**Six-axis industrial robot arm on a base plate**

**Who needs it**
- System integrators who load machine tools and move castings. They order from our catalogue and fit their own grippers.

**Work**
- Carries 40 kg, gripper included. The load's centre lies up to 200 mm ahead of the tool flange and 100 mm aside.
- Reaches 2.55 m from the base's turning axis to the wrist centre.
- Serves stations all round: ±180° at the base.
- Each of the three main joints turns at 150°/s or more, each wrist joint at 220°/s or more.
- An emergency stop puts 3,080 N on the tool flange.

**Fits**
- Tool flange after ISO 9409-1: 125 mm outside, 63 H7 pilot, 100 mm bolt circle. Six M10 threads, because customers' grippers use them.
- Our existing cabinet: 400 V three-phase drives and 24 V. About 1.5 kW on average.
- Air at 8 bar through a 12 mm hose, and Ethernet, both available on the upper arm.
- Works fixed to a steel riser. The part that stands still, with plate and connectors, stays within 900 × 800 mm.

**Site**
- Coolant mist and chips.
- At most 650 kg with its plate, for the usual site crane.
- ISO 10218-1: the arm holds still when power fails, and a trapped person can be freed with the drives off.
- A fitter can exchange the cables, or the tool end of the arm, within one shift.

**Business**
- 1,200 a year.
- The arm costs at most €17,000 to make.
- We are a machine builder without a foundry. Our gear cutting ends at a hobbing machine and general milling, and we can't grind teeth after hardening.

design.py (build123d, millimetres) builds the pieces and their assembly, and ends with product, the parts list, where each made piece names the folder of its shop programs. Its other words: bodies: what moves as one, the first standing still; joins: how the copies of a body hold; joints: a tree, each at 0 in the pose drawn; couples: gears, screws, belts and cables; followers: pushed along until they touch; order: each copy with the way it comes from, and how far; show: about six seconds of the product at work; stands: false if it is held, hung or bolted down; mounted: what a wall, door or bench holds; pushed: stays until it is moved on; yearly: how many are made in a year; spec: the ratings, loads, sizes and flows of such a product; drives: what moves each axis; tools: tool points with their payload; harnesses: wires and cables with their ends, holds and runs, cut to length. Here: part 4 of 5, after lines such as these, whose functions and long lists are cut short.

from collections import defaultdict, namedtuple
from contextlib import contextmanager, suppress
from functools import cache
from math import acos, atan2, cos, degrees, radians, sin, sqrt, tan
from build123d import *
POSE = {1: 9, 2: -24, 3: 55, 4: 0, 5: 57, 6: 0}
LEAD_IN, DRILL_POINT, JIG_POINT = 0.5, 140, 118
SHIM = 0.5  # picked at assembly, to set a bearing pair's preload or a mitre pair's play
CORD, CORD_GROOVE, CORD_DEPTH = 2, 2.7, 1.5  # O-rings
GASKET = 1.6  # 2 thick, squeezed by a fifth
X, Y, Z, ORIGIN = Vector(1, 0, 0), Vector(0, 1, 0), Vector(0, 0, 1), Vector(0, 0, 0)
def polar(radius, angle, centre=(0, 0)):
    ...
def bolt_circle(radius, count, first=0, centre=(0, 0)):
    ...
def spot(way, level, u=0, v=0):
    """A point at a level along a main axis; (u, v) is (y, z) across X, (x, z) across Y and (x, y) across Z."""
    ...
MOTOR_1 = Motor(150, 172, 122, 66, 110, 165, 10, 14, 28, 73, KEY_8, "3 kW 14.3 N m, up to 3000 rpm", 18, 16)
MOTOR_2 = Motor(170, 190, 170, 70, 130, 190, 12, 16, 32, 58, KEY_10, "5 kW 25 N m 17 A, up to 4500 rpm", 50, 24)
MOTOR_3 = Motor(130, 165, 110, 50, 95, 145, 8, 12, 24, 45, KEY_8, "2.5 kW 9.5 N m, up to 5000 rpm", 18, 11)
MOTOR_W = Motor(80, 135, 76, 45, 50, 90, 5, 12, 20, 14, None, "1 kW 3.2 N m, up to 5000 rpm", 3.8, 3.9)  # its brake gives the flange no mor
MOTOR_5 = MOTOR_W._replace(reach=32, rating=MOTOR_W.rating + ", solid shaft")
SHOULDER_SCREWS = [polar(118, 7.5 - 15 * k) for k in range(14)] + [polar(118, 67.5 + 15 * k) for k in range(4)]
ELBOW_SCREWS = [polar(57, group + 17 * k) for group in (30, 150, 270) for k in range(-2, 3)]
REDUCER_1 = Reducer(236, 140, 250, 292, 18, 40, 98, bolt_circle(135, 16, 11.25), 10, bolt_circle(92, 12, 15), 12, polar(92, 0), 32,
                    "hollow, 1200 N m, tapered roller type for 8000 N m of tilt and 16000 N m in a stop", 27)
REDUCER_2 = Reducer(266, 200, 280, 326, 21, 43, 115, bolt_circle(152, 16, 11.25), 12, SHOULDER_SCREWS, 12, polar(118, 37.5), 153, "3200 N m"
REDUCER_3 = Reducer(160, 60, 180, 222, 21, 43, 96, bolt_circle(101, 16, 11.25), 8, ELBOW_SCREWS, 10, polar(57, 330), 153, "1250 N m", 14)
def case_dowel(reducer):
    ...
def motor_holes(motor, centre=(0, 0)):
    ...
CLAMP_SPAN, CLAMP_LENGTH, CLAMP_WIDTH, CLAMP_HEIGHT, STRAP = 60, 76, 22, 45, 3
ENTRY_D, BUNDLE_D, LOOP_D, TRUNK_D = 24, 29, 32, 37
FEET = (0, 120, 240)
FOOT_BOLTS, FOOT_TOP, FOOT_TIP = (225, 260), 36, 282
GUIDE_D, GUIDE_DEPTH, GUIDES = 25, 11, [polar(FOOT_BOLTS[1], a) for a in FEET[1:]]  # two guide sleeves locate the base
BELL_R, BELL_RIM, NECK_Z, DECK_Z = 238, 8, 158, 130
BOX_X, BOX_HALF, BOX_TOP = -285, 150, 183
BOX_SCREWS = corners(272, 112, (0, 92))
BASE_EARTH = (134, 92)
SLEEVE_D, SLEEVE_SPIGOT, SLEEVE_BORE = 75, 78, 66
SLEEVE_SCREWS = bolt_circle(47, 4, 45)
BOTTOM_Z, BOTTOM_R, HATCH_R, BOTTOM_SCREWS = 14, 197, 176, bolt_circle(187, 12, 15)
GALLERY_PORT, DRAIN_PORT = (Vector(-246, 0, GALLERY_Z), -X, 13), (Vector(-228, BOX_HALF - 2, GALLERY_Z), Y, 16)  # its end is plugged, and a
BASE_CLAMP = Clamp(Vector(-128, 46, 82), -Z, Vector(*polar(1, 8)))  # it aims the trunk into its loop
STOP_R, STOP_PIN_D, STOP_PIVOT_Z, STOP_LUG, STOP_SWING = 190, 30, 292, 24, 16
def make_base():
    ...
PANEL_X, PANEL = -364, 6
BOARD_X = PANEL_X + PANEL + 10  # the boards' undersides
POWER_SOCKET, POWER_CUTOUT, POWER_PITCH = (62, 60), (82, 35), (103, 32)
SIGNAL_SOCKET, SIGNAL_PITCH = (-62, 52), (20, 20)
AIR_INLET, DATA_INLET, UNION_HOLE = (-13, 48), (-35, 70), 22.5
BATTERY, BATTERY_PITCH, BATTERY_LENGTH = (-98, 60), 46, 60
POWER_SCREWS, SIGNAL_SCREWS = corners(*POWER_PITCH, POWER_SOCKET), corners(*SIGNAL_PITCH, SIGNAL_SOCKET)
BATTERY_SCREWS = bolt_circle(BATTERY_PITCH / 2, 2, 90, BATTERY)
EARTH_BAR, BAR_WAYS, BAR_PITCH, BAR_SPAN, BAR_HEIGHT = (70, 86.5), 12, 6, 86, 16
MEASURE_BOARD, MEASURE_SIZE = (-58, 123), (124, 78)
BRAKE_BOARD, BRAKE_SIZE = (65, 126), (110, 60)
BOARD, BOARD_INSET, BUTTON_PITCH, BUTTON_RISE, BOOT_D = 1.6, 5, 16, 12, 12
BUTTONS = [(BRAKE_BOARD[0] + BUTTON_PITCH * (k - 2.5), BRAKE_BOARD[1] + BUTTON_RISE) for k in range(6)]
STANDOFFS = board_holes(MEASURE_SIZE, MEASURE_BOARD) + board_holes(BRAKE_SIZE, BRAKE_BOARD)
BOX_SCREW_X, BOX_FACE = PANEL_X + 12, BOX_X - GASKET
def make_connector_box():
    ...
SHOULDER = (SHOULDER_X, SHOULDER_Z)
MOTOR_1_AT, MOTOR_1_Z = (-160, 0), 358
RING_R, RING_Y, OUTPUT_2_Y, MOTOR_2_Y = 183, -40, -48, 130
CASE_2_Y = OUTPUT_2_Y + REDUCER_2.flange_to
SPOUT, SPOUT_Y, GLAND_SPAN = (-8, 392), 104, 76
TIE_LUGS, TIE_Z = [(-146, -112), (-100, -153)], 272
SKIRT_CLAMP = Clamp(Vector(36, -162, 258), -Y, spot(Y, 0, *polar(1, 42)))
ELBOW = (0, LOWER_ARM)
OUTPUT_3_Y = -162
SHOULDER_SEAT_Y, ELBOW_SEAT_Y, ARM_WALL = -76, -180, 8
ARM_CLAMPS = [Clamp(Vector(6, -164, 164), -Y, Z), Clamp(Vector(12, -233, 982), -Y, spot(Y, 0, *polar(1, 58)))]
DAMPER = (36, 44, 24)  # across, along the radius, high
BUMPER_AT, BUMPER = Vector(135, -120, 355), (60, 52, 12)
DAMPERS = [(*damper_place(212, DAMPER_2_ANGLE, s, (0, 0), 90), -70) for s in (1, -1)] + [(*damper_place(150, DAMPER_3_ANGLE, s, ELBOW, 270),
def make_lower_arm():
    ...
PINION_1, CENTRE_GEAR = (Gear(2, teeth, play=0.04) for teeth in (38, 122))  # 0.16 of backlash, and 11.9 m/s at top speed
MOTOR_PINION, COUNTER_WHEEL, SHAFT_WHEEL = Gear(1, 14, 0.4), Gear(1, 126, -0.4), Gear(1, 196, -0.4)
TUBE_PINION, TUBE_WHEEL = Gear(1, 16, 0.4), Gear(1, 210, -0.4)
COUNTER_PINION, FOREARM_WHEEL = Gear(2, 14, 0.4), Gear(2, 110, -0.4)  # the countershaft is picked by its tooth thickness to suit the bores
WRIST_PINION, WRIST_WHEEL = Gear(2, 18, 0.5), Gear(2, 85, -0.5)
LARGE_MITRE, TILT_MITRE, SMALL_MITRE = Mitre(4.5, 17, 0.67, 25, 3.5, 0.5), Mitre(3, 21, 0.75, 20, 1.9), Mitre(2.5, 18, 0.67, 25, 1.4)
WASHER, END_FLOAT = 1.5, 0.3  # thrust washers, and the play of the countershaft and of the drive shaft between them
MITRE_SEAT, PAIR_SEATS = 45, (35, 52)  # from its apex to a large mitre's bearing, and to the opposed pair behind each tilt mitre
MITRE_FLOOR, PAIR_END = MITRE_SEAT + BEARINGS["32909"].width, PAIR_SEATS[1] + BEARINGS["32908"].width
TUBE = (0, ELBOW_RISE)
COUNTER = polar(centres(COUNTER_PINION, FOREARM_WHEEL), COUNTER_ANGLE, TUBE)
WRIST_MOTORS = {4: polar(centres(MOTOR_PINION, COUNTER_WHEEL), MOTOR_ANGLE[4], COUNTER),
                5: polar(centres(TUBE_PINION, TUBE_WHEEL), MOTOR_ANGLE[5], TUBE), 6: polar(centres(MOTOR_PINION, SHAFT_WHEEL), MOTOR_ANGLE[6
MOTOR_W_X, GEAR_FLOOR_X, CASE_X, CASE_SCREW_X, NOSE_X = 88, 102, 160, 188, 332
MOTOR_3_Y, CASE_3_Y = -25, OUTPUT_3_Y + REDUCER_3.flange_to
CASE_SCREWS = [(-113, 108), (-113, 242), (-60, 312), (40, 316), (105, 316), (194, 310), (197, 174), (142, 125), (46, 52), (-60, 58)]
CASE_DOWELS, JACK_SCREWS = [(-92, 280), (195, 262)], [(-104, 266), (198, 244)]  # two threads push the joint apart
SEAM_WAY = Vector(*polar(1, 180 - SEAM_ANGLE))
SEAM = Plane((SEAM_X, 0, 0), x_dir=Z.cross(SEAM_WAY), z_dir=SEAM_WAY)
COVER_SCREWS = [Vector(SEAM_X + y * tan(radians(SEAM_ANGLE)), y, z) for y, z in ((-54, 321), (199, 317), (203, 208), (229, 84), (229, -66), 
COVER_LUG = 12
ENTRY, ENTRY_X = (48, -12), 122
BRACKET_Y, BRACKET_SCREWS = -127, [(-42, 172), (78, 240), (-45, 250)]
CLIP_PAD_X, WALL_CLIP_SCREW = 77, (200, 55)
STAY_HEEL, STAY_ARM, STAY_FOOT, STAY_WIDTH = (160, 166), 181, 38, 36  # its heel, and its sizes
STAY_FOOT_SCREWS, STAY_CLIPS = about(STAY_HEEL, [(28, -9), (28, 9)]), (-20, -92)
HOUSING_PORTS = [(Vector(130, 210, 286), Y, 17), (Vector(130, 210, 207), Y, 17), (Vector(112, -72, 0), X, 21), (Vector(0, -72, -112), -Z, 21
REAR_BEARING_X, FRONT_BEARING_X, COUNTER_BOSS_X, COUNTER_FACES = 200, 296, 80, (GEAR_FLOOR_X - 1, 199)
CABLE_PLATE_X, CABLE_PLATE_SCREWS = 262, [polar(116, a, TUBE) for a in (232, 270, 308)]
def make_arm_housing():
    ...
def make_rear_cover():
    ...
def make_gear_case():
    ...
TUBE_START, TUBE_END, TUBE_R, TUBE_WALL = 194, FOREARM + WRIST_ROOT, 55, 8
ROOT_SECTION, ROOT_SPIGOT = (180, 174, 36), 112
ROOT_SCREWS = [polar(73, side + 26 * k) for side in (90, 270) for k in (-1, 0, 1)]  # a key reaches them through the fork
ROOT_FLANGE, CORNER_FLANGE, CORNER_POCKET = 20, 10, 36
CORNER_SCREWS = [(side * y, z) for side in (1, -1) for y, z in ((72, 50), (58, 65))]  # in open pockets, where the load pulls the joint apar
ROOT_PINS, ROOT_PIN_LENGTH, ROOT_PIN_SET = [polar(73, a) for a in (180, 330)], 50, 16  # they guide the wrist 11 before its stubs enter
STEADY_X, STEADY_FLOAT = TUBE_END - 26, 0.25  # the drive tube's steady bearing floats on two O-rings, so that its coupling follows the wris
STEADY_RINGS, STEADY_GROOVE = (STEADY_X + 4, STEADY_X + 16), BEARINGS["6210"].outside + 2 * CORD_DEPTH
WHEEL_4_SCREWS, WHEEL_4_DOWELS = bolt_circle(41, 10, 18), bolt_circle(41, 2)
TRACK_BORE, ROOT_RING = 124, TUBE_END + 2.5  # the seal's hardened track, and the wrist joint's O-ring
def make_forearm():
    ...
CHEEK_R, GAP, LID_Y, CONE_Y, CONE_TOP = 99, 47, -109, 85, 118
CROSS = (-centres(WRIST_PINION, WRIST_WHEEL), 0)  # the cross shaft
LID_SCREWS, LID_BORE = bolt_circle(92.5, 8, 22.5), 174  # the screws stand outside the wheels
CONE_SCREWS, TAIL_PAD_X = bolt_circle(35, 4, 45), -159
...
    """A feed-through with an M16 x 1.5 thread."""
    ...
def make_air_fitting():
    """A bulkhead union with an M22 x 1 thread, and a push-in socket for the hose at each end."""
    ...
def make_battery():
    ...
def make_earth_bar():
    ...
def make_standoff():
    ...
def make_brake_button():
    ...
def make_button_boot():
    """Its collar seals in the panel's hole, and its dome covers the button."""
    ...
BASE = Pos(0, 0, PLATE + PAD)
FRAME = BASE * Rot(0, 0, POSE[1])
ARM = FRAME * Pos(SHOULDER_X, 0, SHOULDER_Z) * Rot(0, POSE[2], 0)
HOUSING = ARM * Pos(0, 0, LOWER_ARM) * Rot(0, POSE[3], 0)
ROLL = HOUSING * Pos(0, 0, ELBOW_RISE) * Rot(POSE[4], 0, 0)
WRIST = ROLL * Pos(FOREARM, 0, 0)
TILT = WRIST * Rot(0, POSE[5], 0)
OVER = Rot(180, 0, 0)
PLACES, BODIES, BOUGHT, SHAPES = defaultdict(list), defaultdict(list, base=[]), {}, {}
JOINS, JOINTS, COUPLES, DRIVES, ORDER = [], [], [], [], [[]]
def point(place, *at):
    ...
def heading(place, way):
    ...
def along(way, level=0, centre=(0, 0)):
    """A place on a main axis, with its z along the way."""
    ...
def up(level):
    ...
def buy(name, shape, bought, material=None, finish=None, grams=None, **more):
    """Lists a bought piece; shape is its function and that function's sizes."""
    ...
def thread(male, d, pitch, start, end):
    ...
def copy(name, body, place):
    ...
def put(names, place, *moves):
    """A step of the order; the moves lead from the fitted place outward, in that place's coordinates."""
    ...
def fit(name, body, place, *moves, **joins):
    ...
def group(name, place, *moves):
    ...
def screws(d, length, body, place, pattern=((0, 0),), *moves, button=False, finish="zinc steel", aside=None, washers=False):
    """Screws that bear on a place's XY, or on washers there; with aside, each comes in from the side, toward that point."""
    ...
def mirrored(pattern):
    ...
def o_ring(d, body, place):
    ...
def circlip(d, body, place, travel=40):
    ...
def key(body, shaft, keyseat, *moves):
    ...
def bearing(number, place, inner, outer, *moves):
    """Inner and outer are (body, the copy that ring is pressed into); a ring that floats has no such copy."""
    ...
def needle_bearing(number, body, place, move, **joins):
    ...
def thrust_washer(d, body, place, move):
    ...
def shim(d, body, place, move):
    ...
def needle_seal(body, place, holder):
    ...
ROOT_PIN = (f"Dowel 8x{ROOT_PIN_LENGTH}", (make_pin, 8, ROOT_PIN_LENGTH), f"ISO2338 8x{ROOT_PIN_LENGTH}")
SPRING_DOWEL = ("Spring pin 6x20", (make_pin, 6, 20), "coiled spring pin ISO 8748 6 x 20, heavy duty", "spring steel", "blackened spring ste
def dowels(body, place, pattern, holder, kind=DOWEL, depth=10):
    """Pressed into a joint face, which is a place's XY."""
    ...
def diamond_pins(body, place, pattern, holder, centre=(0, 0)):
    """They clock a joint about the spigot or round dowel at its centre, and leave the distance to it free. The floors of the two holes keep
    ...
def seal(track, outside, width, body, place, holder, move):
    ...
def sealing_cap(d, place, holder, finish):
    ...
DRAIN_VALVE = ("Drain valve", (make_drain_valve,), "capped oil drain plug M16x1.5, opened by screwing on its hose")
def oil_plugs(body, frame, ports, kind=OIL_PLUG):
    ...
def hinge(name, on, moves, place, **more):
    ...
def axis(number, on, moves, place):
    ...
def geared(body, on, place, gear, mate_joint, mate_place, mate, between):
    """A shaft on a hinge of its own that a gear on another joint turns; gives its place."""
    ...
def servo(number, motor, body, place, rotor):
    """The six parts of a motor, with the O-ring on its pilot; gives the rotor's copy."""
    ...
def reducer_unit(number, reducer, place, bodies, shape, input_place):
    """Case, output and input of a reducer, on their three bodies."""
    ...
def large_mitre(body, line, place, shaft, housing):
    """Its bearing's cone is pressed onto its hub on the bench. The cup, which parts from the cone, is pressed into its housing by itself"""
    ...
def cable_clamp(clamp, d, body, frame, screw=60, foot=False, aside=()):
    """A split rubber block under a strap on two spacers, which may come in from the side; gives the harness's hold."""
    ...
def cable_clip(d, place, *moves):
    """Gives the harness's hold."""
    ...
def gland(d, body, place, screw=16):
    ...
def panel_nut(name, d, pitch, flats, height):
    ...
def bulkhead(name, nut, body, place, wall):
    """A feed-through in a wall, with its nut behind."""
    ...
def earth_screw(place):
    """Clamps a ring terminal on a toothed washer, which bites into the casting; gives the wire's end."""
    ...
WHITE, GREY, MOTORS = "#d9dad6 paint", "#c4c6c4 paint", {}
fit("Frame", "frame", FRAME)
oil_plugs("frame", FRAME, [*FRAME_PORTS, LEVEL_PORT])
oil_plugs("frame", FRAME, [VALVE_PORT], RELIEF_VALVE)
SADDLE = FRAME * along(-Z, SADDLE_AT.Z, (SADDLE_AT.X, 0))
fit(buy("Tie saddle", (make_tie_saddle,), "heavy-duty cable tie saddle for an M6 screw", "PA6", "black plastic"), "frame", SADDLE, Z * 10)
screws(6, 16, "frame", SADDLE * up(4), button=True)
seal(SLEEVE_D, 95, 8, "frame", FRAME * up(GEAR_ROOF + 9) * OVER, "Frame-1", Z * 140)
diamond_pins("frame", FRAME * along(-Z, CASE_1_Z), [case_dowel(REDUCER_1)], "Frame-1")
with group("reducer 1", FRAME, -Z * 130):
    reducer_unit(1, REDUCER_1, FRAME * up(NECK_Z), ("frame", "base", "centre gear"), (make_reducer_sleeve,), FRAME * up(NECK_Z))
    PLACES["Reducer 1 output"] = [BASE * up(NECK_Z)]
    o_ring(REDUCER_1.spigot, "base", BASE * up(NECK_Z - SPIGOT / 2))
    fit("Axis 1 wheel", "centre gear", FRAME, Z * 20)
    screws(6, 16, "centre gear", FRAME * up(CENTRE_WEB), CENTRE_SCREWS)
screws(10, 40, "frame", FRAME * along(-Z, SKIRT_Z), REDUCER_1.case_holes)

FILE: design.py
STOP_PIVOT = FRAME * Pos(STOP_R, 0, STOP_PIVOT_Z)
hinge("stop pin", "frame", "stop pin", STOP_PIVOT * along(X), range=[-STOP_SWING, STOP_SWING])
fit("Stop pin", "stop pin", STOP_PIVOT, -Z * 120)
fit(buy("Pivot pin", (make_pin, 10, 60), "coiled spring pin ISO 8748 10 x 60, heavy duty", "spring steel", "blackened spring steel"), "frame", STOP_PIVOT * along(X, -31), Z * 130, press="Frame-1")

with group("base", BASE, -Z * 60):
    fit("Base", "base", BASE)
    diamond_pins("base", BASE * up(NECK_Z), [REDUCER_1.output_dowel], "Base-1")
    oil_plugs("base", BASE, [GALLERY_PORT])
    oil_plugs("base", BASE, [DRAIN_PORT], DRAIN_VALVE)
screws(12, 45, "base", BASE * along(-Z, DECK_Z), REDUCER_1.output_holes, Z * 150)
with group("cable sleeve", BASE, -Z * 330):
    fit("Cable sleeve", "base", BASE)
    o_ring(SLEEVE_SPIGOT, "base", BASE * up(SLEEVE_RING_Z))
screws(6, 16, "base", BASE * along(-Z, SLEEVE_FLANGE), SLEEVE_SCREWS, Z * 150)
PINION_1_AT = geared("rotor 1", "frame", FRAME * Pos(*MOTOR_1_AT), PINION_1, "centre gear", FRAME, CENTRE_GEAR, ["Axis 1 pinion-1", "Axis 1 wheel-1"])
MOTOR_1_SEAT = FRAME * along(Z, MOTOR_1_Z, MOTOR_1_AT)
with group("motor 1", FRAME, Z * 320):
    servo(1, MOTOR_1, "frame", MOTOR_1_SEAT, PINION_1_AT * up(MOTOR_1_Z))
    fit("Axis 1 pinion", "rotor 1", PINION_1_AT, -Z * 60)
    fit(buy("Large washer M10", (ring, 11, 34, 0, 3), "large washer DIN 440 11 x 34 x 3", "steel", "zinc steel"), "rotor 1", PINION_1_AT * up(SHAFT_1_Z - 4), -Z * 20)
    screws(10, 25, "rotor 1", PINION_1_AT * along(-Z, SHAFT_1_Z - 4))
screws(10, 30, "frame", MOTOR_1_SEAT * up(MOTOR_1.flange), motor_holes(MOTOR_1), Z * 300)

# Axis 2
JOINT_2 = FRAME * along(Y, OUTPUT_2_Y, SHOULDER)
MOTOR_2_SEAT = FRAME * along(Y, MOTOR_2_Y, SHOULDER)
axis(2, "frame", "lower arm", JOINT_2)
diamond_pins("frame", FRAME * along(-Y, CASE_2_Y, SHOULDER), [case_dowel(REDUCER_2)], "Frame-1")
with group("reducer 2", JOINT_2, -Z * 220):
    reducer_unit(2, REDUCER_2, JOINT_2, ("frame", "lower arm", "rotor 2"), (make_reducer_input, REDUCER_2, MOTOR_2, MOTOR_2_Y - OUTPUT_2_Y), JOINT_2)
    PLACES["Reducer 2 output"] = [ARM * along(Y, OUTPUT_2_Y)]
screws(12, 40, "frame", JOINT_2 * along(-Z, REDUCER_2.flange_from), REDUCER_2.case_holes, Z * 90)
with group("motor 2", JOINT_2, Z * 80):
    servo(2, MOTOR_2, "frame", MOTOR_2_SEAT, MOTOR_2_SEAT)
screws(12, 30, "frame", MOTOR_2_SEAT * up(MOTOR_2.flange), motor_holes(MOTOR_2), Z * 300)
with group("lower arm", ARM, -Y * 40, Z * 400):
    fit("Lower arm", "lower arm", ARM)
    diamond_pins("lower arm", ARM * along(Y, OUTPUT_2_Y), mirrored([REDUCER_2.output_dowel]), "Lower arm-1")
    diamond_pins("lower arm", ARM * along(Y, OUTPUT_3_Y, ELBOW), mirrored([REDUCER_3.output_dowel]), "Lower arm-1")
    for at, angle, level in DAMPERS:
        pad = ARM * along(Y, level, at) * Rot(0, 0, -angle)
        fit(buy("Damper", (make_buffer, *DAMPER, 4, 8), "stop buffer 36 x 44 x 24, polyurethane 90 Shore A, with steel bush", "polyurethane rubber", "#f2efe4 plastic"), "lower arm", pad, Z * 30)
        screws(8, 20, "lower arm", pad * up(8), [(0, 0)], Z * 40)
    pad = ARM * along(X, BUMPER_AT.X, (BUMPER_AT.Y, BUMPER_AT.Z))
    fit(buy("Bumper", (make_buffer, *BUMPER, 8, 6), "rubber buffer 60 x 52 x 12, with steel bush", "rubber NBR", "black rubber"), "lower arm", pad, Z * 20)
    screws(6, 20, "lower arm", pad * up(8), [(0, 0)], Z * 30)
screws(12, 45, "lower arm", ARM * along(-Y, SHOULDER_SEAT_Y), SHOULDER_SCREWS, Z * 130)

# The wrist's gear trains, from each axis back to its motor. A shaft that lies in another is hinged on that one.
JOINT_3, MOTOR_3_SEAT = HOUSING * along(Y, OUTPUT_3_Y), HOUSING * along(Y, MOTOR_3_Y) * Rot(0, 0, 90)
LINE_4, LINE_5, LINE_6 = ROLL * along(X), TILT * along(-Y), TILT * along(X) * Rot(0, 0, POSE[6])
INPUT, CHEEK = WRIST * along(-X, CROSS[0]), WRIST * along(-Y)
axis(3, "lower arm", "arm housing", JOINT_3)
axis(4, "arm housing", "forearm", LINE_4)
axis(5, "forearm", "tilt body", TILT * along(Y))
axis(6, "tilt body", "tool flange", LINE_6)
COUNTER_AT = geared("countershaft", "arm housing", HOUSING * along(X, 0, COUNTER), COUNTER_PINION, "axis 4", LINE_4, FOREARM_WHEEL, ["Countershaft-1", "Axis 4 wheel-1"])
SLEEVE_AT = geared("cross sleeve", "forearm", WRIST * along(-Y, 0, CROSS), WRIST_PINION, "axis 5", LINE_5, WRIST_WHEEL, ["Cross sleeve-1", "Tilt wheel-1"])
COUPLES[-1]["ratio"] *= -1  # axis 5 counts against its wheel
MITRE_5_AT = geared("drive tube", "forearm", INPUT, TILT_MITRE, "cross sleeve", SLEEVE_AT, TILT_MITRE, ["Input sleeve-1", "Tilt mitre gear-1"])
WHEEL_6_AT = geared("flange wheel", "tilt body", LINE_5, LARGE_MITRE, "axis 6", LINE_6, LARGE_MITRE, ["Large mitre gear-1", "Large mitre gear-2"])
CROSS_AT = geared("cross shaft", "cross sleeve", WRIST * along(-Y, 0, CROSS), WRIST_PINION, "flange wheel", WHEEL_6_AT, WRIST_WHEEL, ["Cross shaft-1", "Flange wheel-1"])
MITRE_6_AT = geared("drive shaft", "drive tube", INPUT, SMALL_MITRE, "cross shaft", CROSS_AT, SMALL_MITRE, ["Input shaft-1", "Small mitre gear-1"])
TUBE_AT, SHAFT_AT = (place * OVER * up(-APEX_X) for place in (MITRE_5_AT, MITRE_6_AT))
PINIONS = {}
for number, pinion, joint, place, wheel, mate in ((4, "Short pinion-1", "countershaft", COUNTER_AT, COUNTER_WHEEL, "Countershaft wheel-1"), (5, "Long pinion-1", "drive tube", TUBE_AT, TUBE_WHEEL, "Axis 5 wheel-1"),
                                                  (6, "Short pinion-2", "drive shaft", SHAFT_AT, SHAFT_WHEEL, "Axis 6 wheel-1")):
    PINIONS[number] = geared(f"rotor {number}", "arm housing", HOUSING * along(X, 0, WRIST_MOTORS[number]), TUBE_PINION if number == 5 else MOTOR_PINION, joint, place, wheel, [pinion, mate])
    COUPLES[-1]["ratio"] *= 1 if number == 4 else -1  # tube and shaft count from the wrist

with group("upper arm", HOUSING, Y * 60):
    with group("forearm", LINE_4):
        fit("Gear case", "arm housing", HOUSING)
        bearing("71922", LINE_4 * up(FRONT_BEARING_X), ("forearm", "Forearm-1"), ("arm housing", "Gear case-1"), Z * 50)
        seal(130, 160, 12, "arm housing", LINE_4 * up(NOSE_X - 1) * OVER, "Gear case-1", -Z * 20)
        with group("forearm tube", LINE_4, Z * 160):
            fit("Forearm", "forearm", ROLL)
            fit("Seal track", "forearm", LINE_4, -Z * 150, press="Forearm-1")
            o_ring(ROOT_SPIGOT, "forearm", LINE_4 * up(ROOT_RING))
            for level in STEADY_RINGS:
                o_ring(STEADY_GROOVE - 2 * (CORD - CORD_DEPTH), "forearm", LINE_4 * up(level))
            dowels("forearm", LINE_4 * up(TUBE_END), ROOT_PINS, "Forearm-1", ROOT_PIN, ROOT_PIN_SET)
            diamond_pins("forearm", LINE_4 * along(-Z, TUBE_START), WHEEL_4_DOWELS, "Forearm-1")
        bearing("71920", LINE_4 * up(REAR_BEARING_X), ("forearm", "Forearm-1"), ("arm housing", "Gear case-1"), -Z * 70)
        needle_bearing("HK2016", "arm housing", COUNTER_AT * up(COUNTER_FACES[1] + LEAD_IN), -Z * 70, press="Gear case-1")
        thrust_washer(20, "countershaft", COUNTER_AT * up(COUNTER_COLLARS[1]), -Z * 70)
        shim(100, "forearm", LINE_4 * up(REAR_BEARING_X - SHIM), -Z * 50)
        fit("Axis 4 wheel", "forearm", LINE_4, -Z * 50)
        with group("drive shafts", TUBE_AT, Z * 1000):
            fit("Drive tube", "drive tube", TUBE_AT)
            needle_bearing("HK2512", "drive tube", TUBE_AT * up(TUBE_REAR + 1), -Z * 20, press="Drive tube-1")
            needle_bearing("HK2512", "drive tube", TUBE_AT * up(TUBE_FRONT - 14 - NEEDLE_SEAL), Z * 20, press="Drive tube-1")
            needle_seal("drive tube", TUBE_AT * up(TUBE_FRONT), "Drive tube-1")
            with group("drive shaft", SHAFT_AT, Z * 940):
                fit("Drive shaft", "drive shaft", SHAFT_AT)
                thrust_washer(SHAFT_D, "drive shaft", SHAFT_AT * up(TUBE_FRONT), Z * 40)
                circlip(SHAFT_D, "drive shaft", MITRE_6_AT * up(TUBE_TIP - WASHER))
                fit("Shaft coupling", "drive shaft", MITRE_6_AT, -Z * 40, press="Drive shaft-1")
            fit("Tube coupling", "drive tube", MITRE_5_AT, -Z * 90, press="Drive tube-1")
            bearing("6210", TUBE_AT * up(STEADY_X), ("drive tube", "Tube coupling-1"), ("forearm", None), Z * 30)
        seal(TUBE_TRACK, 55, 7, "forearm", LINE_4 * up(TUBE_START - LEAD_IN) * OVER, "Axis 4 wheel-1", Z * 100)
        bearing("6908", LINE_4 * up(WHEEL_4_WEB), ("drive tube", "Drive tube-1"), ("forearm", "Axis 4 wheel-1"), -Z * 90)  # pressed by both rings at once
        fit("Bearing retainer", "forearm", LINE_4 * up(WHEEL_4_WEB - COVER_SHEET), -Z * 80)
        screws(8, 40, "forearm", LINE_4 * along(-Z, WHEEL_4_WEB - COVER_SHEET), WHEEL_4_SCREWS, Z * 60)
        fit("Axis 5 wheel", "drive tube", TUBE_AT, -Z * 90, press="Drive tube-1")
        circlip(TUBE_D, "drive tube", TUBE_AT * up(TUBE_HUB))
        thrust_washer(SHAFT_D, "drive shaft", SHAFT_AT * up(SHAFT_HUB[1] + SHAFT_SHIMS * SHIM), -Z * 40)
        for k in reversed(range(SHAFT_SHIMS)):
            shim(SHAFT_D, "drive shaft", SHAFT_AT * up(SHAFT_HUB[1] + k * SHIM), -Z * 40)
        fit("Axis 6 wheel", "drive shaft", SHAFT_AT, -Z * 40, press="Drive shaft-1")
        circlip(SHAFT_D, "drive shaft", SHAFT_AT * up(SHAFT_HUB[0]))
        with group("countershaft", COUNTER_AT, -Z * 130):
            fit("Countershaft", "countershaft", COUNTER_AT)
            key("countershaft", COUNTER_AT, *COUNTERSHAFT.keyseats)
            fit("Countershaft wheel", "countershaft", COUNTER_AT, -Z * 40, press="Countershaft-1")
            circlip(20, "countershaft", COUNTER_AT * up(COUNTER_PLANE[0]))
        thrust_washer(15, "countershaft", COUNTER_AT * up(COUNTER_COLLARS[0] - WASHER), -Z * 20)
        first, second = mirrored(CASE_DOWELS)
        dowels("arm housing", HOUSING * along(-X, CASE_X), [first], "Gear case-1")
        diamond_pins("arm housing", HOUSING * along(-X, CASE_X), [second], "Gear case-1", first)
    with group("arm housing", HOUSING, -X * 100):
        fit("Arm housing", "arm housing", HOUSING)
        needle_bearing("HK1512", "arm housing", COUNTER_AT * up(COUNTER_FACES[0] - LEAD_IN) * OVER, -Z * 80, press="Arm housing-1")
        diamond_pins("arm housing", HOUSING * along(-Y, CASE_3_Y), [case_dowel(REDUCER_3)], "Arm housing-1")
    screws(8, 50, "arm housing", HOUSING * along(X, CASE_SCREW_X), CASE_SCREWS, Z * 130, aside=TUBE, washers=True)
    oil_plugs("arm housing", HOUSING, HOUSING_PORTS)
    for number, pinion in PINIONS.items():
        flange = HOUSING * along(-X, MOTOR_W_X, WRIST_MOTORS[number])
        motor, gear, across = (MOTOR_5, "Long pinion", CUP_D - 2) if number == 5 else (MOTOR_W, "Short pinion", MOTOR_W.shaft)
        with group(f"motor {number}", flange, Z * 260):
            rotor = servo(number, motor, "arm housing", flange, pinion * up(MOTOR_W_X) * OVER)
            fit(gear, f"rotor {number}", pinion, Z * 30, press=rotor)
            pin = buy(f"Spring pin 3x{across}", (make_pin, 3, across), f"slotted spring pin ISO 8752 3 x {across}, heavy duty", "spring steel", "blackened spring steel")
            fit(pin, f"rotor {number}", pinion * along(X, -across / 2, (0, CROSS_PIN_X[motor])), Z * 30, press=rotor)
        screws(5, 20, "arm housing", flange * up(MOTOR_W.flange), motor_holes(MOTOR_W), Z * 220)
    STAY_AT = HOUSING * along(Y, STAY_HEEL[0], (CLIP_PAD_X, STAY_HEEL[1]))
    fit("Harness stay", "arm housing", STAY_AT, -X * 250)
    screws(5, 16, "arm housing", HOUSING * along(-X, CLIP_PAD_X - SHEET), mirrored(STAY_FOOT_SCREWS), Z * 250)
    with group("reducer 3", JOINT_3, -Z * 150):
        reducer_unit(3, REDUCER_3, JOINT_3, ("arm housing", "lower arm", "rotor 3"), (make_reducer_input, REDUCER_3, MOTOR_3, MOTOR_3_Y - OUTPUT_3_Y), JOINT_3 * Rot(0, 0, 90))
        PLACES["Reducer 3 output"] = [ARM * along(Y, OUTPUT_3_Y, ELBOW)]
    screws(8, 40, "arm housing", JOINT_3 * along(-Z, REDUCER_3.flange_from), REDUCER_3.case_holes, Z * 70)
    with group("motor 3", JOINT_3, Z * 330):
        servo(3, MOTOR_3, "arm housing", MOTOR_3_SEAT, MOTOR_3_SEAT)
    screws(8, 25, "arm housing", MOTOR_3_SEAT * up(MOTOR_3.flange), motor_holes(MOTOR_3), Z * 300)
screws(10, 35, "lower arm", ARM * along(-Y, ELBOW_SEAT_Y, ELBOW), ELBOW_SCREWS, Z * 90)

# The wrist is an exchange unit: filled with oil, led in on two pins and held by ten screws
with group("wrist", LINE_4, Z * 80):
    fit("Wrist housing", "forearm", WRIST)
    oil_plugs("forearm", WRIST, [WRIST_PORT])
    CARTRIDGE_AT = WRIST * along(-Y, 0, CARTRIDGE)
    fit("Cartridge shim", "forearm", CARTRIDGE_AT * up(-CARTRIDGE_Y - SHIM), -Z * 30)
    with group("cross cartridge", CARTRIDGE_AT, -Z * 200):
        fit("Cross cartridge", "forearm", CARTRIDGE_AT)
        bearing("32908", SLEEVE_AT * up(PAIR_SEATS[0]), ("cross sleeve", "Tilt mitre gear-1"), ("forearm", "Cross cartridge-1"), -Z * 140)
        fit("Tilt mitre gear", "cross sleeve", SLEEVE_AT, -Z * 160)
        bearing("32908", SLEEVE_AT * up(PAIR_SEATS[1]), ("cross sleeve", "Tilt mitre gear-1"), ("forearm", "Cross cartridge-1"), Z * 30)
        shim(TUBE_D, "cross sleeve", SLEEVE_AT * up(PAIR_END), Z * 20)
        circlip(TUBE_D, "cross sleeve", SLEEVE_AT * up(PAIR_END + SHIM) * OVER)
        with group("cross sleeve", SLEEVE_AT, Z * 60):
            fit("Cross sleeve", "cross sleeve", SLEEVE_AT, press="Tilt mitre gear-1")
            needle_bearing("HK1712", "cross sleeve", SLEEVE_AT * up(TILT_FACE + 5), -Z * 20, press="Cross sleeve-1")
        needle_bearing("K17", "cross sleeve", SLEEVE_AT * up(PLANE_5[1] - 13.5), Z * 20)
        thrust_washer(CROSS_D, "cross shaft", CROSS_AT * up(PLANE_5[1]), Z * 20)
        fit("Cross shaft", "cross shaft", CROSS_AT, Z * 90)
        thrust_washer(SHAFT_D, "cross shaft", CROSS_AT * up(SMALL_BACK), -Z * 120)
        shim(SHAFT_D, "cross shaft", CROSS_AT * up(SMALL_END), -Z * 120)
        fit("Small mitre gear", "cross shaft", CROSS_AT, -Z * 120, press="Cross shaft-1")
        shim(CROSS_D, "cross shaft", CROSS_AT * up(SMALL_FACE - SHIM), -Z * 110)
        circlip(CROSS_D, "cross shaft", CROSS_AT * up(SMALL_FACE - SHIM), 110)
        sealing_cap(CARTRIDGE_BORE, CROSS_AT * along(-Z, 10.5 - CARTRIDGE_BACK), "Cross cartridge-1", "black rubber")
        o_ring(CARTRIDGE_COLLAR, "forearm", CARTRIDGE_AT * up(-CARTRIDGE_RING))
    screws(6, 20, "forearm", CARTRIDGE_AT * along(-Z, -CARTRIDGE_BACK), CARTRIDGE_SCREWS, Z * 40)
    seal(TILT_TRACK, 120, 7, "forearm", CHEEK * up(GAP + 1), "Wrist housing-1", Z * 70)
    with group("tilt body", TILT, X * 170):
        fit("Tilt body", "tilt body", TILT)
        oil_plugs("tilt body", TILT, [TILT_PORT])
    with group("wrist wheels", LINE_5, Z * 100):  # the housing is warmed to 60 C, which opens the bearing's seat by 0.1, so that no force passes the balls
        fit("Tilt wheel", "tilt body", LINE_5)
        bearing("71821", CHEEK * up(TRUNNION_SEAT), ("tilt body", "Tilt wheel-1"), ("forearm", "Wrist housing-1"), -Z * 40)
        dowels("tilt body", LINE_5 * along(-Z, TILT_HALF), TRUNNION_DOWELS, "Tilt wheel-1", SPRING_DOWEL)
        bearing("32907", LINE_5 * up(WHEEL_BEARING), ("flange wheel", "Flange wheel-1"), ("tilt body", "Tilt wheel-1"), Z * 20)
        fit("Flange wheel", "flange wheel", WHEEL_6_AT, Z * 70)
        large_mitre("flange wheel", LINE_5, WHEEL_6_AT, "Flange wheel-1", "Tilt wheel-1")
        fit("End washer", "flange wheel", WHEEL_6_AT, -Z * 20)
        screws(10, 25, "flange wheel", WHEEL_6_AT * along(-Z, LARGE_FACE - 4))
    screws(6, 50, "tilt body", LINE_5 * up(TRUNNION_SCREW), TRUNNION_SCREWS, Z * 90)
    IDLER_AT = TILT * along(Y)
    with group("trunnion", IDLER_AT, Z * 60):  # it follows while the housing is still warm
        fit("Trunnion pin", "tilt body", IDLER_AT)
        shim(30, "tilt body", IDLER_AT * up(IDLER_Y + 13), -Z * 40)
        bearing("6006", IDLER_AT * up(IDLER_Y), ("tilt body", "Trunnion pin-1"), ("forearm", "Wrist housing-1"), -Z * 40)
    screws(10, 50, "tilt body", IDLER_AT * up(TRUNNION_END), [(0, 0)], Z * 70)
    fit("Neck shim", "tilt body", LINE_6 * up(NECK_X), Z * 80)
    with group("tool flange", LINE_6, Z * 110):
        fit("Neck", "tilt body", LINE_6)
        o_ring(TILT_BORE, "tilt body", LINE_6 * up(NECK_RING))
        bearing("32909", LINE_6 * up(NECK_BEARING), ("tool flange", "Tool flange-1"), ("tilt body", "Neck-1"), Z * 30)
        seal(52, 68, 8, "tilt body", LINE_6 * up(NECK_END) * OVER, "Neck-1", -Z * 20)
        fit("Tool flange", "tool flange", LINE_6, Z * 90)
        large_mitre("tool flange", LINE_6, LINE_6, "Tool flange-1", "Neck-1")
        fit("End washer", "tool flange", LINE_6, -Z * 20)
        screws(10, 25, "tool flange", LINE_6 * along(-Z, LARGE_FACE - 4))
    screws(5, 20, "tilt body", LINE_6 * up(NECK_FLANGE), NECK_SCREWS[:2], Z * 25, Y * 150)
    screws(5, 20, "tilt body", LINE_6 * up(NECK_FLANGE), NECK_SCREWS[2:], Z * 25, -Y * 150)
    fit("Carrier shim", "forearm", INPUT * up(CARRIER_FACE - SHIM), Z * 40)
    with group("wrist input", INPUT, Z * 90):
        fit("Bearing carrier", "forearm", INPUT)
        o_ring(CARRIER_D, "forearm", INPUT * up(CARRIER_RING))
        bearing("32908", INPUT * up(PAIR_SEATS[0]), ("drive tube", "Input sleeve-1"), ("forearm", "Bearing carrier-1"), -Z * 20)
        with group("input sleeve", MITRE_5_AT, -Z * 90):
            fit("Input sleeve", "drive tube", MITRE_5_AT)
            needle_bearing("HK2512", "drive tube", MITRE_5_AT * up(TILT_FACE + 1), -Z * 25, press="Input sleeve-1")
            needle_bearing("HK2512", "drive tube", MITRE_5_AT * up(STUB_END - 14 - NEEDLE_SEAL), Z * 20, press="Input sleeve-1")
            needle_seal("drive tube", MITRE_5_AT * up(STUB_END), "Input sleeve-1")
        bearing("32908", INPUT * up(PAIR_SEATS[1]), ("drive tube", "Input sleeve-1"), ("forearm", "Bearing carrier-1"), Z * 60)
        shim(TUBE_D, "drive tube", INPUT * up(PAIR_END), Z * 50)
        circlip(TUBE_D, "drive tube", MITRE_5_AT * up(PAIR_END + SHIM) * OVER, 50)
        seal(TUBE_D, 68, 7, "forearm", INPUT * up(CARRIER_SEAL[1]) * OVER, "Bearing carrier-1", -Z * 40)
        thrust_washer(SHAFT_D, "drive shaft", MITRE_6_AT * up(SMALL_BACK), -Z * 20)
        shim(SHAFT_D, "drive shaft", MITRE_6_AT * up(SMALL_END), -Z * 20)
        fit("Input shaft", "drive shaft", MITRE_6_AT, -Z * 130)
        thrust_washer(SHAFT_D, "drive shaft", MITRE_6_AT * up(STUB_END), Z * 40)
        shim(SHAFT_D, "drive shaft", MITRE_6_AT * up(STUB_END + WASHER), Z * 40)
        circlip(SHAFT_D, "drive shaft", MITRE_6_AT * up(STUB_END + WASHER + SHIM) * OVER)
    screws(6, 20, "forearm", INPUT * up(CARRIER_BACK), CARRIER_SCREWS, Z * 40)
    with group("wrist lid", CHEEK, Z * 20):
        fit("Wrist lid", "forearm", CHEEK)
        o_ring(LID_BORE, "forearm", CHEEK * up(LID_RING))
    screws(5, 16, "forearm", CHEEK * up(LID_TOP), LID_SCREWS, button=True, finish=WHITE)
    fit("Wrist cone", "forearm", WRIST, Y * 20)
    screws(5, 20, "forearm", WRIST * along(Y, CONE_Y + 12), CONE_SCREWS, Z * 50)
    screws(8, 20, "forearm", WRIST * along(Y, CONE_Y + 7), TAIL_SCREWS, Z * 40)
    sealing_cap(85, WRIST * along(Y, CONE_TOP - 10.5), "Wrist cone-1", WHITE)
screws(10, 40, "forearm", LINE_4 * up(TUBE_END + ROOT_FLANGE), ROOT_SCREWS[:3], Z * 80, Y * 120, washers=True)
screws(10, 40, "forearm", LINE_4 * up(TUBE_END + ROOT_FLANGE), ROOT_SCREWS[3:], Z * 80, -Y * 200, washers=True)
screws(8, 25, "forearm", LINE_4 * up(TUBE_END + CORNER_FLANGE), CORNER_SCREWS, Z * 25.5, Y * 80, washers=True)

# Plates on the arm housing
ENTRY_AT, CABLE_PLATE_AT, BRACKET_AT = HOUSING * along(X, ENTRY_X + GASKET, ENTRY), HOUSING * along(X, CABLE_PLATE_X), HOUSING * along(-Y, BRACKET_Y)
AIR_FITTING = (buy("Air fitting", (make_air_fitting,), f"push-in bulkhead union for {HOSE_D} mm hose at both ends, M22x1", "brass", "nickel", threads=[thread(True, 22, 1, ORIGIN, Z * (4 - UNION_END))]),
               panel_nut("Air fitting nut", 22, 1, 27, 5))
DATA_SOCKET = (buy("Data socket", (make_data_socket,), "M12 D-coded Ethernet feed-through, M16x1.5", "brass", "nickel", threads=[thread(True, 16, 1.5, ORIGIN, Z * -SOCKET_TAIL)]),
               panel_nut("Panel nut", 16, 1.5, 19, 2.8))
fit("Entry gasket", "arm housing", ENTRY_AT * up(-(GASKET + COVER_SHEET) / 2), Z * 20)
fit("Entry plate", "arm housing", ENTRY_AT, Z * 20)
screws(6, 20, "arm housing", ENTRY_AT * up(TAPPED_SHEET), ENTRY_HOLES[1])
with group("cable plate", CABLE_PLATE_AT, Z * 100):
    fit("Cable plate", "arm housing", CABLE_PLATE_AT)
    for names, at in ((AIR_FITTING, AIR_OUTLET), (DATA_SOCKET, DATA_OUTLET)):
        bulkhead(*names, "arm housing", CABLE_PLATE_AT * along(-Z, 0, at), TAPPED_SHEET)
screws(6, 16, "arm housing", CABLE_PLATE_AT * up(TAPPED_SHEET), CABLE_PLATE_SCREWS, Z * 400)
with group("bracket", BRACKET_AT, Z * 60):
    fit("Bracket plate", "arm housing", BRACKET_AT)
    fit("Bracket rail", "arm housing", BRACKET_AT * Pos(*RAIL_AT, -RAIL[2] / 2) * Rot(0, 0, RAIL_ANGLE), -Z * 20, weld="Bracket plate-1")
    fit("Bracket tip", "arm housing", BRACKET_AT, Z * 20, weld="Bracket rail-1")
    screws(6, 12, "arm housing", BRACKET_AT * up(SHEET), HOOK_SCREWS)
    screws(6, 12, "arm housing", BRACKET_AT * up(TIP_SHEET), TIP_SCREWS)
screws(8, 16, "arm housing", BRACKET_AT * up(SHEET), BRACKET_SCREWS)

# The harness is laid with its plugs on, through open bores; then its clamps and glands are closed round it
HOLDS = {
    "entry": gland(ENTRY_D, "arm housing", ENTRY_AT * up(TAPPED_SHEET), 12),
    "wall clip": cable_clip(20, HOUSING * along(-X, CLIP_PAD_X, WALL_CLIP_SCREW) * Rot(0, 0, 180), Z * 4, -X * 80),
    **{name: cable_clip(18, STAY_AT * Pos(cut.at) * Rot(0, 0, -90), Z * 20) for name, cut in zip(("front clip", "rear clip"), STAY_CUTS)},
    "plate": cable_clamp(PLATE_CLAMP, BUNDLE_D, "arm housing", HOUSING, 55, aside=[Vector(*polar(200, 148))]),
    **{name: cable_clamp(clamp, BUNDLE_D, "lower arm", ARM, foot=True) for name, clamp in zip(("shoulder", "elbow"), ARM_CLAMPS)},
    "skirt": cable_clamp(SKIRT_CLAMP, BUNDLE_D, "frame", FRAME, foot=True),
    "spout": gland(TRUNK_D, "frame", FRAME * along(Y, SPOUT_Y, SPOUT) * Rot(0, 0, 90)),
    "base": cable_clamp(BASE_CLAMP, LOOP_D, "base", BASE),
}

# Connector box
OUTSIDE, INSIDE = BASE * along(-X, PANEL_X), BASE * along(X, PANEL_X + PANEL)
EARTH_END = earth_screw(BASE * along(-X, BOX_X, BASE_EARTH))
fit("Box gasket", "base", BASE * along(-X, BOX_X) * up((GASKET - COVER_SHEET) / 2), Z * 20)
with group("connector box", BASE, -X * 60):
    fit("Connector box", "base", BASE)
    fit(buy("Earth bar", (make_earth_bar,), f"push-in earth terminal bar, {BAR_WAYS} ways, 0.5 to 4 mm2", "brass", "brass", 60), "base", INSIDE * Pos(*EARTH_BAR), Z * 90)
    screws(4, 10, "base", INSIDE * Pos(*EARTH_BAR, SOCKET_FLANGE), bolt_circle(BAR_SPAN / 2, 2), Z * 90)
    fit(buy("Power socket", (make_power_socket,), "heavy-duty bulkhead socket, size 16B, 500 V, 20 poles of 16 A and 3 of 40 A, with a leading earth contact", "aluminium", "grey paint", 260), "base", BASE * along(-X, PANEL_X, POWER_SOCKET), Z * 30)
    screws(4, 10, "base", OUTSIDE * up(SOCKET_FLANGE), mirrored(POWER_SCREWS), Z * 40)
    fit(buy("Signal socket", (make_signal_socket,), "M23 flange socket, 12 poles", "brass", "nickel", 55), "base", BASE * along(-X, PANEL_X, SIGNAL_SOCKET), Z * 30)
    screws(3, 10, "base", OUTSIDE * up(SOCKET_FLANGE), mirrored(SIGNAL_SCREWS), Z * 40)
    for names, at in ((AIR_FITTING, AIR_INLET), (DATA_SOCKET, DATA_INLET)):
        bulkhead(*names, "base", BASE * along(-X, PANEL_X, at), PANEL)
    fit(buy("Battery", (make_battery,), "lithium primary battery 3.6 V 7 Ah, size C, in a sealed panel holder with screw cap and lead", "ABS", "black plastic", 90), "base", BASE * along(-X, PANEL_X, BATTERY), Z * 70)
    screws(4, 10, "base", OUTSIDE * up(SOCKET_FLANGE), mirrored(BATTERY_SCREWS), Z * 40)
    STANDOFF = buy("Standoff", (make_standoff,), "hexagon standoff M3 x 10, male-female", "brass", "nickel", threads=[thread(True, 3, 0.5, ORIGIN, Z * -6), thread(False, 3, 0.5, Z * 10, Z * 3)])
    put([copy(STANDOFF, "base", INSIDE * Pos(*p)) for p in STANDOFFS], INSIDE, Z * 90)
    fit("Measurement board", "base", BASE * along(X, BOARD_X, MEASURE_BOARD), Z * 80)
    with group("brake release board", INSIDE, Z * 100):
        fit("Brake release board", "base", BASE * along(X, BOARD_X, BRAKE_BOARD))
        for at in BUTTONS:
            fit(buy("Brake button", (make_brake_button,), "sealed push button for boards, 1 make contact, 125 V, 3 A at 30 V DC", "PA6", "black plastic", 3), "base", BASE * along(-X, BOARD_X, at), Z * 10, solder="Brake release board-1")
    screws(3, 6, "base", BASE * along(X, BOARD_X + BOARD), STANDOFFS, Z * 80)
    for at in BUTTONS:
        fit(buy("Button boot", (make_button_boot,), "push button sealing boot for a 12 mm hole, IP67", "silicone", "black rubber"), "base", BASE * along(-X, PANEL_X, at), Z * 30, press="Connector box-1")
screws(6, 80, "base", BASE * along(-X, BOX_SCREW_X), mirrored(BOX_SCREWS), Z * 120)

# Covers and stand
COVER_AT = HOUSING * SEAM.location
fit("Cover gasket", "arm housing", COVER_AT * up((GASKET - COVER_SHEET) / 2), Z * 260)
fit("Rear cover", "arm housing", HOUSING, SEAM_WAY * 260)
screws(6, 25, "arm housing", COVER_AT * up(GASKET + COVER_LUG), [tuple(SEAM.to_local_coords(p))[:2] for p in COVER_SCREWS], Z * 260)
fit("Bottom gasket", "base", BASE * up(BOTTOM_Z - (GASKET + COVER_SHEET) / 2), -Z * 30)
with group("bottom cover", BASE, -Z * 30):
    fit("Bottom cover", "base", BASE * up(BOTTOM_Z - GASKET - BOTTOM_SHEET))
    fit("Glide sheet", "base", BASE * up(BOTTOM_Z - GASKET), Z * 20, glue="Bottom cover-1")
screws(6, 16, "base", BASE * along(-Z, BOTTOM_Z - GASKET - BOTTOM_SHEET), BOTTOM_SCREWS, Z * 30, button=True)
with group("stand", BASE, -Z * 40):
    fit("Base plate", "base", Pos())
    for angle in FEET:
        fit("Foot pad", "base", BASE * Rot(0, 0, angle), Z * 20, weld="Base plate-1")
    for at in GUIDES:
        fit(buy("Guide sleeve", (make_guide_sleeve,), "ground locating sleeve 17 x 25 x 20", "steel", "ground steel"), "base", BASE * Pos(*at, -1), Z * 20)
FOOT_SCREWS = [polar(r, a) for a in FEET for r in FOOT_BOLTS]
put([copy(buy("Washer M16", (ring, 17, 30, 0, 3), "ISO7089 M16", finish="blackened steel"), "base", BASE * along(Z, FOOT_TOP, p)) for p in FOOT_SCREWS], BASE, Z * 110)
screws(16, 70, "base", BASE * up(FOOT_TOP + 3), FOOT_SCREWS, Z * 100, finish="blackened steel", aside=(0, 0))


def copies(name, shape=None):
    if shape is None:
        shape = SHAPES[name][0](*SHAPES[name][1:])
    return [place * shape for place in PLACES[name]]


# ---------------------------------------------------------------- wiring inside the castings)
# The cabinet holds the fuses, the six drives and the stop circuit, which cuts their supply and the brakes' release line.
#   400 V, 3 phases for each motor, 2.4 to 17 A: drives > power socket > one screened orange cable to each of motors 1 and 2, and one to each pair of the others
#   Earth: the power socket's leading contact > earth bar on the connector box > each motor, each orange cable's screen, and a screw of its own on the base
#   24 V, 3.4 A for the brakes, and their release line: power socket > brake release board, with a 5 A fuse for its buttons > two cores for each brake in the same cables
#     A stop leaves the release line open; a 39 V suppressor across each coil then brings its current down to 15% in 0.4 L/R
#     When the mains fail, a battery in the cabinet feeds the buttons' 24 V, and never the release line
#   24 V, 0.5 A, RS-485 and the thermistor chain: signal socket > measurement board > a black cable of twisted pairs to each motor's resolver and thermistor, screened from plug to plug
#   3.6 V, 1 mA at rest and 20 mA while an axis coasts: battery > measurement board, which then excites and reads the resolvers in bursts
#   For the tool: Ethernet (green) and air at 8 bar, from the connector box to the cable plate
MOTOR_AMPS = {1: 6.5, 2: 17, 3: 6.5, 4: 2.4, 5: 2.4, 6: 2.4}
BRAKE_AMPS = {1: 0.7, 2: 0.8, 3: 0.7, 4: 0.4, 5: 0.4, 6: 0.4}
SIGNAL_COLOURS = ("white", "green", "grey", "blue", "black", "brown", "yellow", "pink", "red")
TAIL_X, OUTLET_X = PANEL_X + SOCKET_TAIL, CABLE_PLATE_X + SOCKET_TAIL
WIRES, CABLES, PINS = [], [], defaultdict(int)


def next_pin(end):
    PINS[end] += 1
    return f"{end}.{PINS[end]}"


def led(place, *points):
    return [point(place, *at) for at in points]


def passing(place, at, way, **more):
    return {"at": point(place, *at), "along": heading(place, Vector(way).normalized()), **more}


def tail(place, x, at, **more):
    return {"at": point(place, x, *at), "out": heading(place, X), **more}


def motor_plug(number, resolver):
    motor, place, head = MOTORS[number]
    mouth, way = motor_sockets(motor)[resolver]
    kind = (("M23 8", "M17 9") if number < 3 else ("Mini-Fit 2x4", "Micro-Fit 2x5"))[resolver]
    return {"on": head, "by": kind, "at": point(place, mouth), "out": heading(place, way), "row": heading(place, X if way == Z else Z), "keyed": f"sleeve marked {number}, and its lead's length"}


def resolver_nets(number):
    """By pin; the two wires of a pair lie in the two rows, and pin 5 takes the screen's drain."""
    return "EXC_P", f"SIN_P{number}", f"COS_P{number}", f"PTC{number - 1}", "SCREEN", "EXC_N", f"SIN_N{number}", f"COS_N{number}", f"PTC{number}"


def motor_cores(number, mm2, drain):
    """Net, pin in the connector box, size, colour and amps for each pin of a motor's power plug."""
    side, pin = divmod(number - 1, 3)
    return [*((f"{phase}{number}", next_pin("heavy poles" if number == 2 else "power"), mm2, colour, MOTOR_AMPS[number]) for phase, colour in zip("UVW", ("brown", "black", "grey"))),
            ("PE", next_pin("earth bar"), mm2, "green-yellow", 0),
            (f"BRAKE{number}", f"brakes {side + 1}.{pin + 1}", 0.75, "red", BRAKE_AMPS[number]), ("GND", f"brakes {side + 1}.{pin + 4}", 0.75, "blue", BRAKE_AMPS[number]),
            *([("PE", next_pin("earth bar"), 0.75, "green", 0)] if drain else [])]


ENDS = {
    "base earth": EARTH_END,
    "earth bar": tail(BASE, PANEL_X + PANEL + BAR_HEIGHT, EARTH_BAR, on="Earth bar-1", by="ferrule", row=heading(BASE, Y), pitch=BAR_PITCH),
    "earth contact": tail(BASE, TAIL_X, polar(35, 0, POWER_SOCKET), on="Power socket-1", by="ferrule"),
    "heavy poles": tail(BASE, TAIL_X, polar(-28, 0, POWER_SOCKET), on="Power socket-1", by="ferrule", row=heading(BASE, Z), pitch=10, amps=40),
    "power": tail(BASE, TAIL_X, POWER_SOCKET, on="Connector box-1", drawn="Power socket-1", by="heavy-duty 20", amps=16),
    "air in": tail(BASE, PANEL_X + UNION_END - HOSE_GRIP, AIR_INLET, on="Air fitting-2", by="fitting"),
    "data in": tail(BASE, TAIL_X, DATA_INLET, on="Connector box-1", drawn="Data socket-2", by="M12 4"),
    "air out": tail(HOUSING, CABLE_PLATE_X + UNION_END - HOSE_GRIP, AIR_OUTLET, on="Air fitting-1", by="fitting"),
    "data out": tail(HOUSING, OUTLET_X, DATA_OUTLET, on="Cable plate-1", drawn="Data socket-1", by="M12 4"),
    **{name: {"board": "Brake release board-1", "ref": f"J{k}", "keyed": "marked sleeve"} for k, name in enumerate(("brake supply", "brakes 1", "brakes 2"), 1)},
    **{f"input {k}": {"board": "Measurement board-1", "ref": f"J{k}", "keyed": f"sleeve marked {k}"} for k in MOTORS},
    **{f"{name} {k}": motor_plug(k, name == "resolver") for k in MOTORS for name in ("motor", "resolver")},
    "lower jackets": passing(FRAME, spot(Y, SPOUT_Y - 2, *SPOUT), Y, by="strip", body="frame"),
    "upper jackets": passing(HOUSING, (ENTRY_X - 6, *ENTRY), -X, by="strip", body="arm housing"),
}


def motor_cable(numbers, mm2, d):
    """A cable from the base to one motor, or to two behind the entry gland; its cores, and last its screen's drain, go on loose where the jacket ends."""
    far, cores = f"motor {numbers[0]}" if len(numbers) == 1 else "upper jackets", []
    for number in numbers:
        for pin, (net, source, size, colour, amps) in enumerate(motor_cores(number, mm2, number == numbers[-1]), 1):
            low, high = next_pin("lower jackets"), next_pin(far)
            cores.append([net, low.split(".")[1], high.split(".")[1], f"{colour} {size} mm2", amps])
            WIRES.append([net, source, low, f"{size} mm2 flex {colour}", amps])
            if len(numbers) > 1:
                WIRES.append([net, high, f"motor {number}.{pin}", f"{size} mm2 flex {colour}", amps])
    CABLES.append({"kind": f"{len(cores)}x{mm2} orange screened robot cable", "d": d, "from": "lower jackets", "to": far, "cores": cores})


for sizes in (((3, 4), 1, 11.5), ((5, 6), 1, 11.5), ((1,), 1.5, 10), ((2,), 4, 13)):
    motor_cable(*sizes)
WIRES += [[net, next_pin("power"), f"brake supply.{pin}", f"0.75 mm2 flex {colour}", amps]
          for pin, (net, colour, amps) in enumerate((("+24V_BRAKE", "red", 3.4), ("RELEASE", "orange", 3.4), ("GND", "blue", 1.7), ("GND", "blue", 1.7)), 1)]
WIRES += [["PE", f"{end}.1", next_pin("earth bar"), "4 mm2 flex green-yellow"] for end in ("earth contact", "base earth")]
CABLES += [{"kind": "9x0.14 black screened twisted-pair robot cable", "d": 5.5, "from": f"input {k}", "to": f"resolver {k}",
            "cores": [[net, str(pin), str(pin), colour, 0.05] for pin, (net, colour) in enumerate(zip(resolver_nets(k), SIGNAL_COLOURS), 1)]} for k in MOTORS]
CABLES += [{"kind": "4x0.34 green screened robot cable", "d": 6.5, "from": "data in", "to": "data out",
            "cores": [[net, str(pin), str(pin), colour, 0.1] for pin, (net, colour) in enumerate((("TD+", "yellow"), ("RD+", "white"), ("TD-", "orange"), ("RD-", "blue")), 1)]},
           {"kind": f"black PU robot hose {HOSE_D}x{HOSE_BORE}, for 8 bar, a bend radius of 60 and a twist of 180 degrees a metre in motion", "d": HOSE_D, "from": "air in", "to": "air out"}]
HOLDS |= {
    "power fan": passing(BASE, (-280, 70, 80), (10, 3, 2)),
    "signal fan": passing(BASE, (-262, -66, 98), (10, -3, -1)),
    "base fan": passing(BASE, BASE_CLAMP.at - Z * CLAMP_HEIGHT / 2 - BASE_CLAMP.along * 50, BASE_CLAMP.along),
    "column": passing(FRAME, (-18, 175, 389), (-4, 9, -1)),
    "rear": passing(SADDLE, (0, 0, 8 + BUNDLE_D / 2), Y, tie="Tie saddle-1"),
    "rear tie": passing(FRAME, (*TIE_LUGS[0], TIE_Z - 21), (7, -8, 1), tie="Frame-1"),
    "side tie": passing(FRAME, (*TIE_LUGS[1], TIE_Z - 21), (9, -5, -1), tie="Frame-1"),
    "tool branch": passing(HOUSING, (238, -45, -12), (-1, 9, -4)),
    "elbow fan": passing(HOUSING, (54, 180, 120), (-5, 0, 9)),
    "wrist fan": passing(HOUSING, (-142, 145, 192), (-4, -8, 3)),
}
RUNS = [
    *([end, length, "power fan"] for end, length in (("earth bar", 75), ("earth contact", 95), ("heavy poles", 95), ("power", 85), ("brake supply", 75), ("brakes 1", 80), ("brakes 2", 80))),
    *([f"input {k}", length, "signal fan"] for k, length in enumerate((81, 73, 69, 73, 80, 95), 1)),
    # Service loops let the connector box come off 130, to be plugged and unplugged
    ["base earth", 140, *led(BASE, (-290, 106, 72), (-292, 100, 42), (-305, 74, 52)), "power fan"],
    {"via": ["power fan", 275, *led(BASE, (-252, 80, 110), (-268, 55, 145), (-275, 12, 115), (-250, 10, 72)), "base fan"], "cover": "ties"},
    {"via": ["signal fan", 250, *led(BASE, (-228, -84, 90), (-192, -72, 82), (-198, -34, 80), (-218, 2, 68)), "base fan"], "cover": "ties"},
    ["air in", 325, *led(BASE, (-340, -13, 48), (-305, -45, 44), (-264, -82, 42), (-222, -50, 45), (-212, 2, 52)), "base fan"],
    ["data in", 330, *led(BASE, (-312, -10, 60), (-298, 55, 40), (-262, 95, 40), (-232, 55, 45), (-208, 28, 55)), "base fan"],
    ["base fan", 50, "base"],
    # Through axis 1 the motors' fine-stranded cores run without jackets, greased in a braid; a loop on the glide sheet spreads the twist over a metre
    {"via": ["base", 1030, *led(BASE, (-50, 62, 60), (25, 70, 62), (95, 58, 62), (142, 8, 58), (146, -60, 50), (108, -116, 42), (40, -138, 40), (-18, -108, 52),
                                (-30, -50, 84), (-10, -8, 132), (2, 4, 195), (2, 0, 262), (-3, 8, 330), (-13, 45, 380)), "lower jackets"], "cover": "braid"},
    ["lower jackets", 14, "spout", 60, "column"],
    *(["column", length, *led(FRAME, (-70, 245, 430), (x + 15, 235, 560), (x, 180, 610)), end] for end, x, length in (("motor 1", -139, 395), ("resolver 1", -169, 420))),
    *(["column", length, *led(FRAME, (-65, 270, 410), (-50, 342, z)), end] for end, z, length in (("motor 2", 465, 285), ("resolver 2", 500, 325))),
    {"via": ["column", 445, *led(FRAME, (-90, 235, 340), (-190, 150, 255)), "rear"], "cover": "ties"},
    ["rear", 140, "rear tie", 63, "side tie", 154, *led(FRAME, (-33, -183, 238)), "skirt",
     465, *led(ARM, (-151, -190, -122), (-62, -190, -94), (-11, -190, -34), (5, -188, 61)), "shoulder"],
    {"via": ["shoulder", 848, *led(ARM, (-5, -214, 493), (-42, -228, 614), (-64, -238, 712), (-61, -250, 831), (-34, -254, 912)), "elbow"], "cover": "ties"},
    ["elbow", 535, *led(HOUSING, (98, -225, 150), (162, -205, 167), (231, -175, 124)), "plate", 47, "tool branch", 154, *led(HOUSING, (205, 30, -20)), "entry", 26, "upper jackets"],
    *(["tool branch", 370, *led(HOUSING, (262, y + 25, -65), (335, y + 20, -75), (372, y + 5, -15), (335, y, z)), end] for end, (y, z) in (("air out", AIR_OUTLET), ("data out", DATA_OUTLET))),
    {"via": ["upper jackets", 206, *led(HOUSING, (80, 90, -12), (76, 155, 0)), "wall clip", 70, "elbow fan", 105, "front clip", 73, "rear clip", 65, "wrist fan"], "cover": "braid"},
    ["elbow fan", 65, "motor 3"], ["elbow fan", 95, "resolver 3"],
    *(["wrist fan", length, f"{plug} {k}"] for k, lengths in ((4, (85, 115)), (5, (105, 88)), (6, (145, 155))) for plug, length in zip(("motor", "resolver"), lengths)),
]
HARNESSES = [
    {"name": "Manipulator", "after": "@bracket", "ends": ENDS, "holds": HOLDS, "runs": RUNS, "wires": WIRES, "cables": CABLES},
    {"name": "Signal lead", "after": "Measurement board-1",
     "ends": {"socket": tail(BASE, TAIL_X, SIGNAL_SOCKET, on="Connector box-1", drawn="Signal socket-1", by="M23 12"), "board": {"board": "Measurement board-1", "ref": "J7"}},
     "runs": [{"via": ["socket", 145, *led(BASE, (-315, -45, 52), (-305, 4, 70)), "board"], "cover": "twisted"}],
     "wires": [[net, f"socket.{pin}", f"board.{pin}", f"AWG24 {colour}", 0.5] for pin, (net, colour) in enumerate(zip(("+24V", "BUS_A", "PTC0", "GND", "BUS_B", "PTC6"), SIGNAL_COLOURS), 1)]},
    {"name": "Battery lead", "after": "Measurement board-1",
     "ends": {"battery": tail(BASE, PANEL_X + BATTERY_LENGTH, BATTERY, on="Battery-1", by="lead"), "board": {"board": "Measurement board-1", "ref": "J8"}},
     "runs": [{"via": ["battery", 95, "board"], "cover": "twisted"}],
     "wires": [["VBAT", "battery.1", "board.1", "AWG24 red", 0.02], ["GND", "battery.2", "board.2", "AWG24 black", 0.02]]},
]


if __name__ == "__main__":
    assembly = Compound(children=[
        *copies("Base", make_base()),  # Base
        *copies("Lower arm", make_lower_arm()),  # Lower arm
        *copies("Arm housing", make_arm_housing()),  # Arm housing
        *copies("Wrist housing", make_wrist_housing()),  # Wrist housing
        *copies("Gear case", make_gear_case()),  # Gear case
        *copies("Rear cover", make_rear_cover()),  # Rear cover
        *copies("Forearm", make_forearm()),  # Forearm
        *copies("Connector box", make_connector_box()),  # Connector box
        *copies("Wrist cone", make_wrist_cone()),  # Wrist cone
        *copies("Tilt body", make_tilt_body()),  # Tilt body
        *copies("Measurement board", make_measurement_board()),  # Measurement board
        *copies("Brake release board", make_brake_release_board()),  # Brake release board
        *copies("Axis 1 wheel", make_axis_1_wheel()),  # Axis 1 wheel
        *copies("Stop pin", make_stop_pin()),  # Stop pin
        *copies("Cable sleeve", make_cable_sleeve()),  # Cable sleeve
        *copies("Axis 1 pinion", make_axis_1_pinion()),  # Axis 1 pinion
        *copies("Seal track", make_seal_track()),  # Seal track
        *copies("Axis 4 wheel", make_axis_4_wheel()),  # Axis 4 wheel
        *copies("Drive tube", make_drive_tube()),  # Drive tube
        *copies("Drive shaft", make_drive_shaft()),  # Drive shaft
        *copies("Shaft coupling", make_shaft_coupling()),  # Shaft coupling
        *copies("Tube coupling", make_tube_coupling()),  # Tube coupling
        *copies("Bearing retainer", make_bearing_retainer()),  # Bearing retainer
        *copies("Axis 5 wheel", make_axis_5_wheel()),  # Axis 5 wheel
        *copies("Axis 6 wheel", make_axis_6_wheel()),  # Axis 6 wheel
        *copies("Countershaft", make_countershaft()),  # Countershaft
        *copies("Countershaft wheel", make_countershaft_wheel()),  # Countershaft wheel
        *copies("Short pinion", make_short_pinion()),  # Short pinion
        *copies("Long pinion", make_long_pinion()),  # Long pinion
        *copies("Cartridge shim", make_cartridge_shim()),  # Cartridge shim
        *copies("Cross cartridge", make_cross_cartridge()),  # Cross cartridge
        *copies("Tilt mitre gear", make_tilt_mitre_gear()),  # Tilt mitre gear
        *copies("Cross sleeve", make_cross_sleeve()),  # Cross sleeve
        *copies("Cross shaft", make_cross_shaft()),  # Cross shaft
        *copies("Small mitre gear", make_small_mitre_gear()),  # Small mitre gear
        *copies("Tilt wheel", make_tilt_wheel()),  # Tilt wheel
        *copies("Flange wheel", make_flange_wheel()),  # Flange wheel
        *copies("Large mitre gear", make_large_mitre_gear()),  # Large mitre gear
        *copies("End washer", make_end_washer()),  # End washer
        *copies("Trunnion pin", make_trunnion_pin()),  # Trunnion pin
        *copies("Neck shim", make_neck_shim()),  # Neck shim
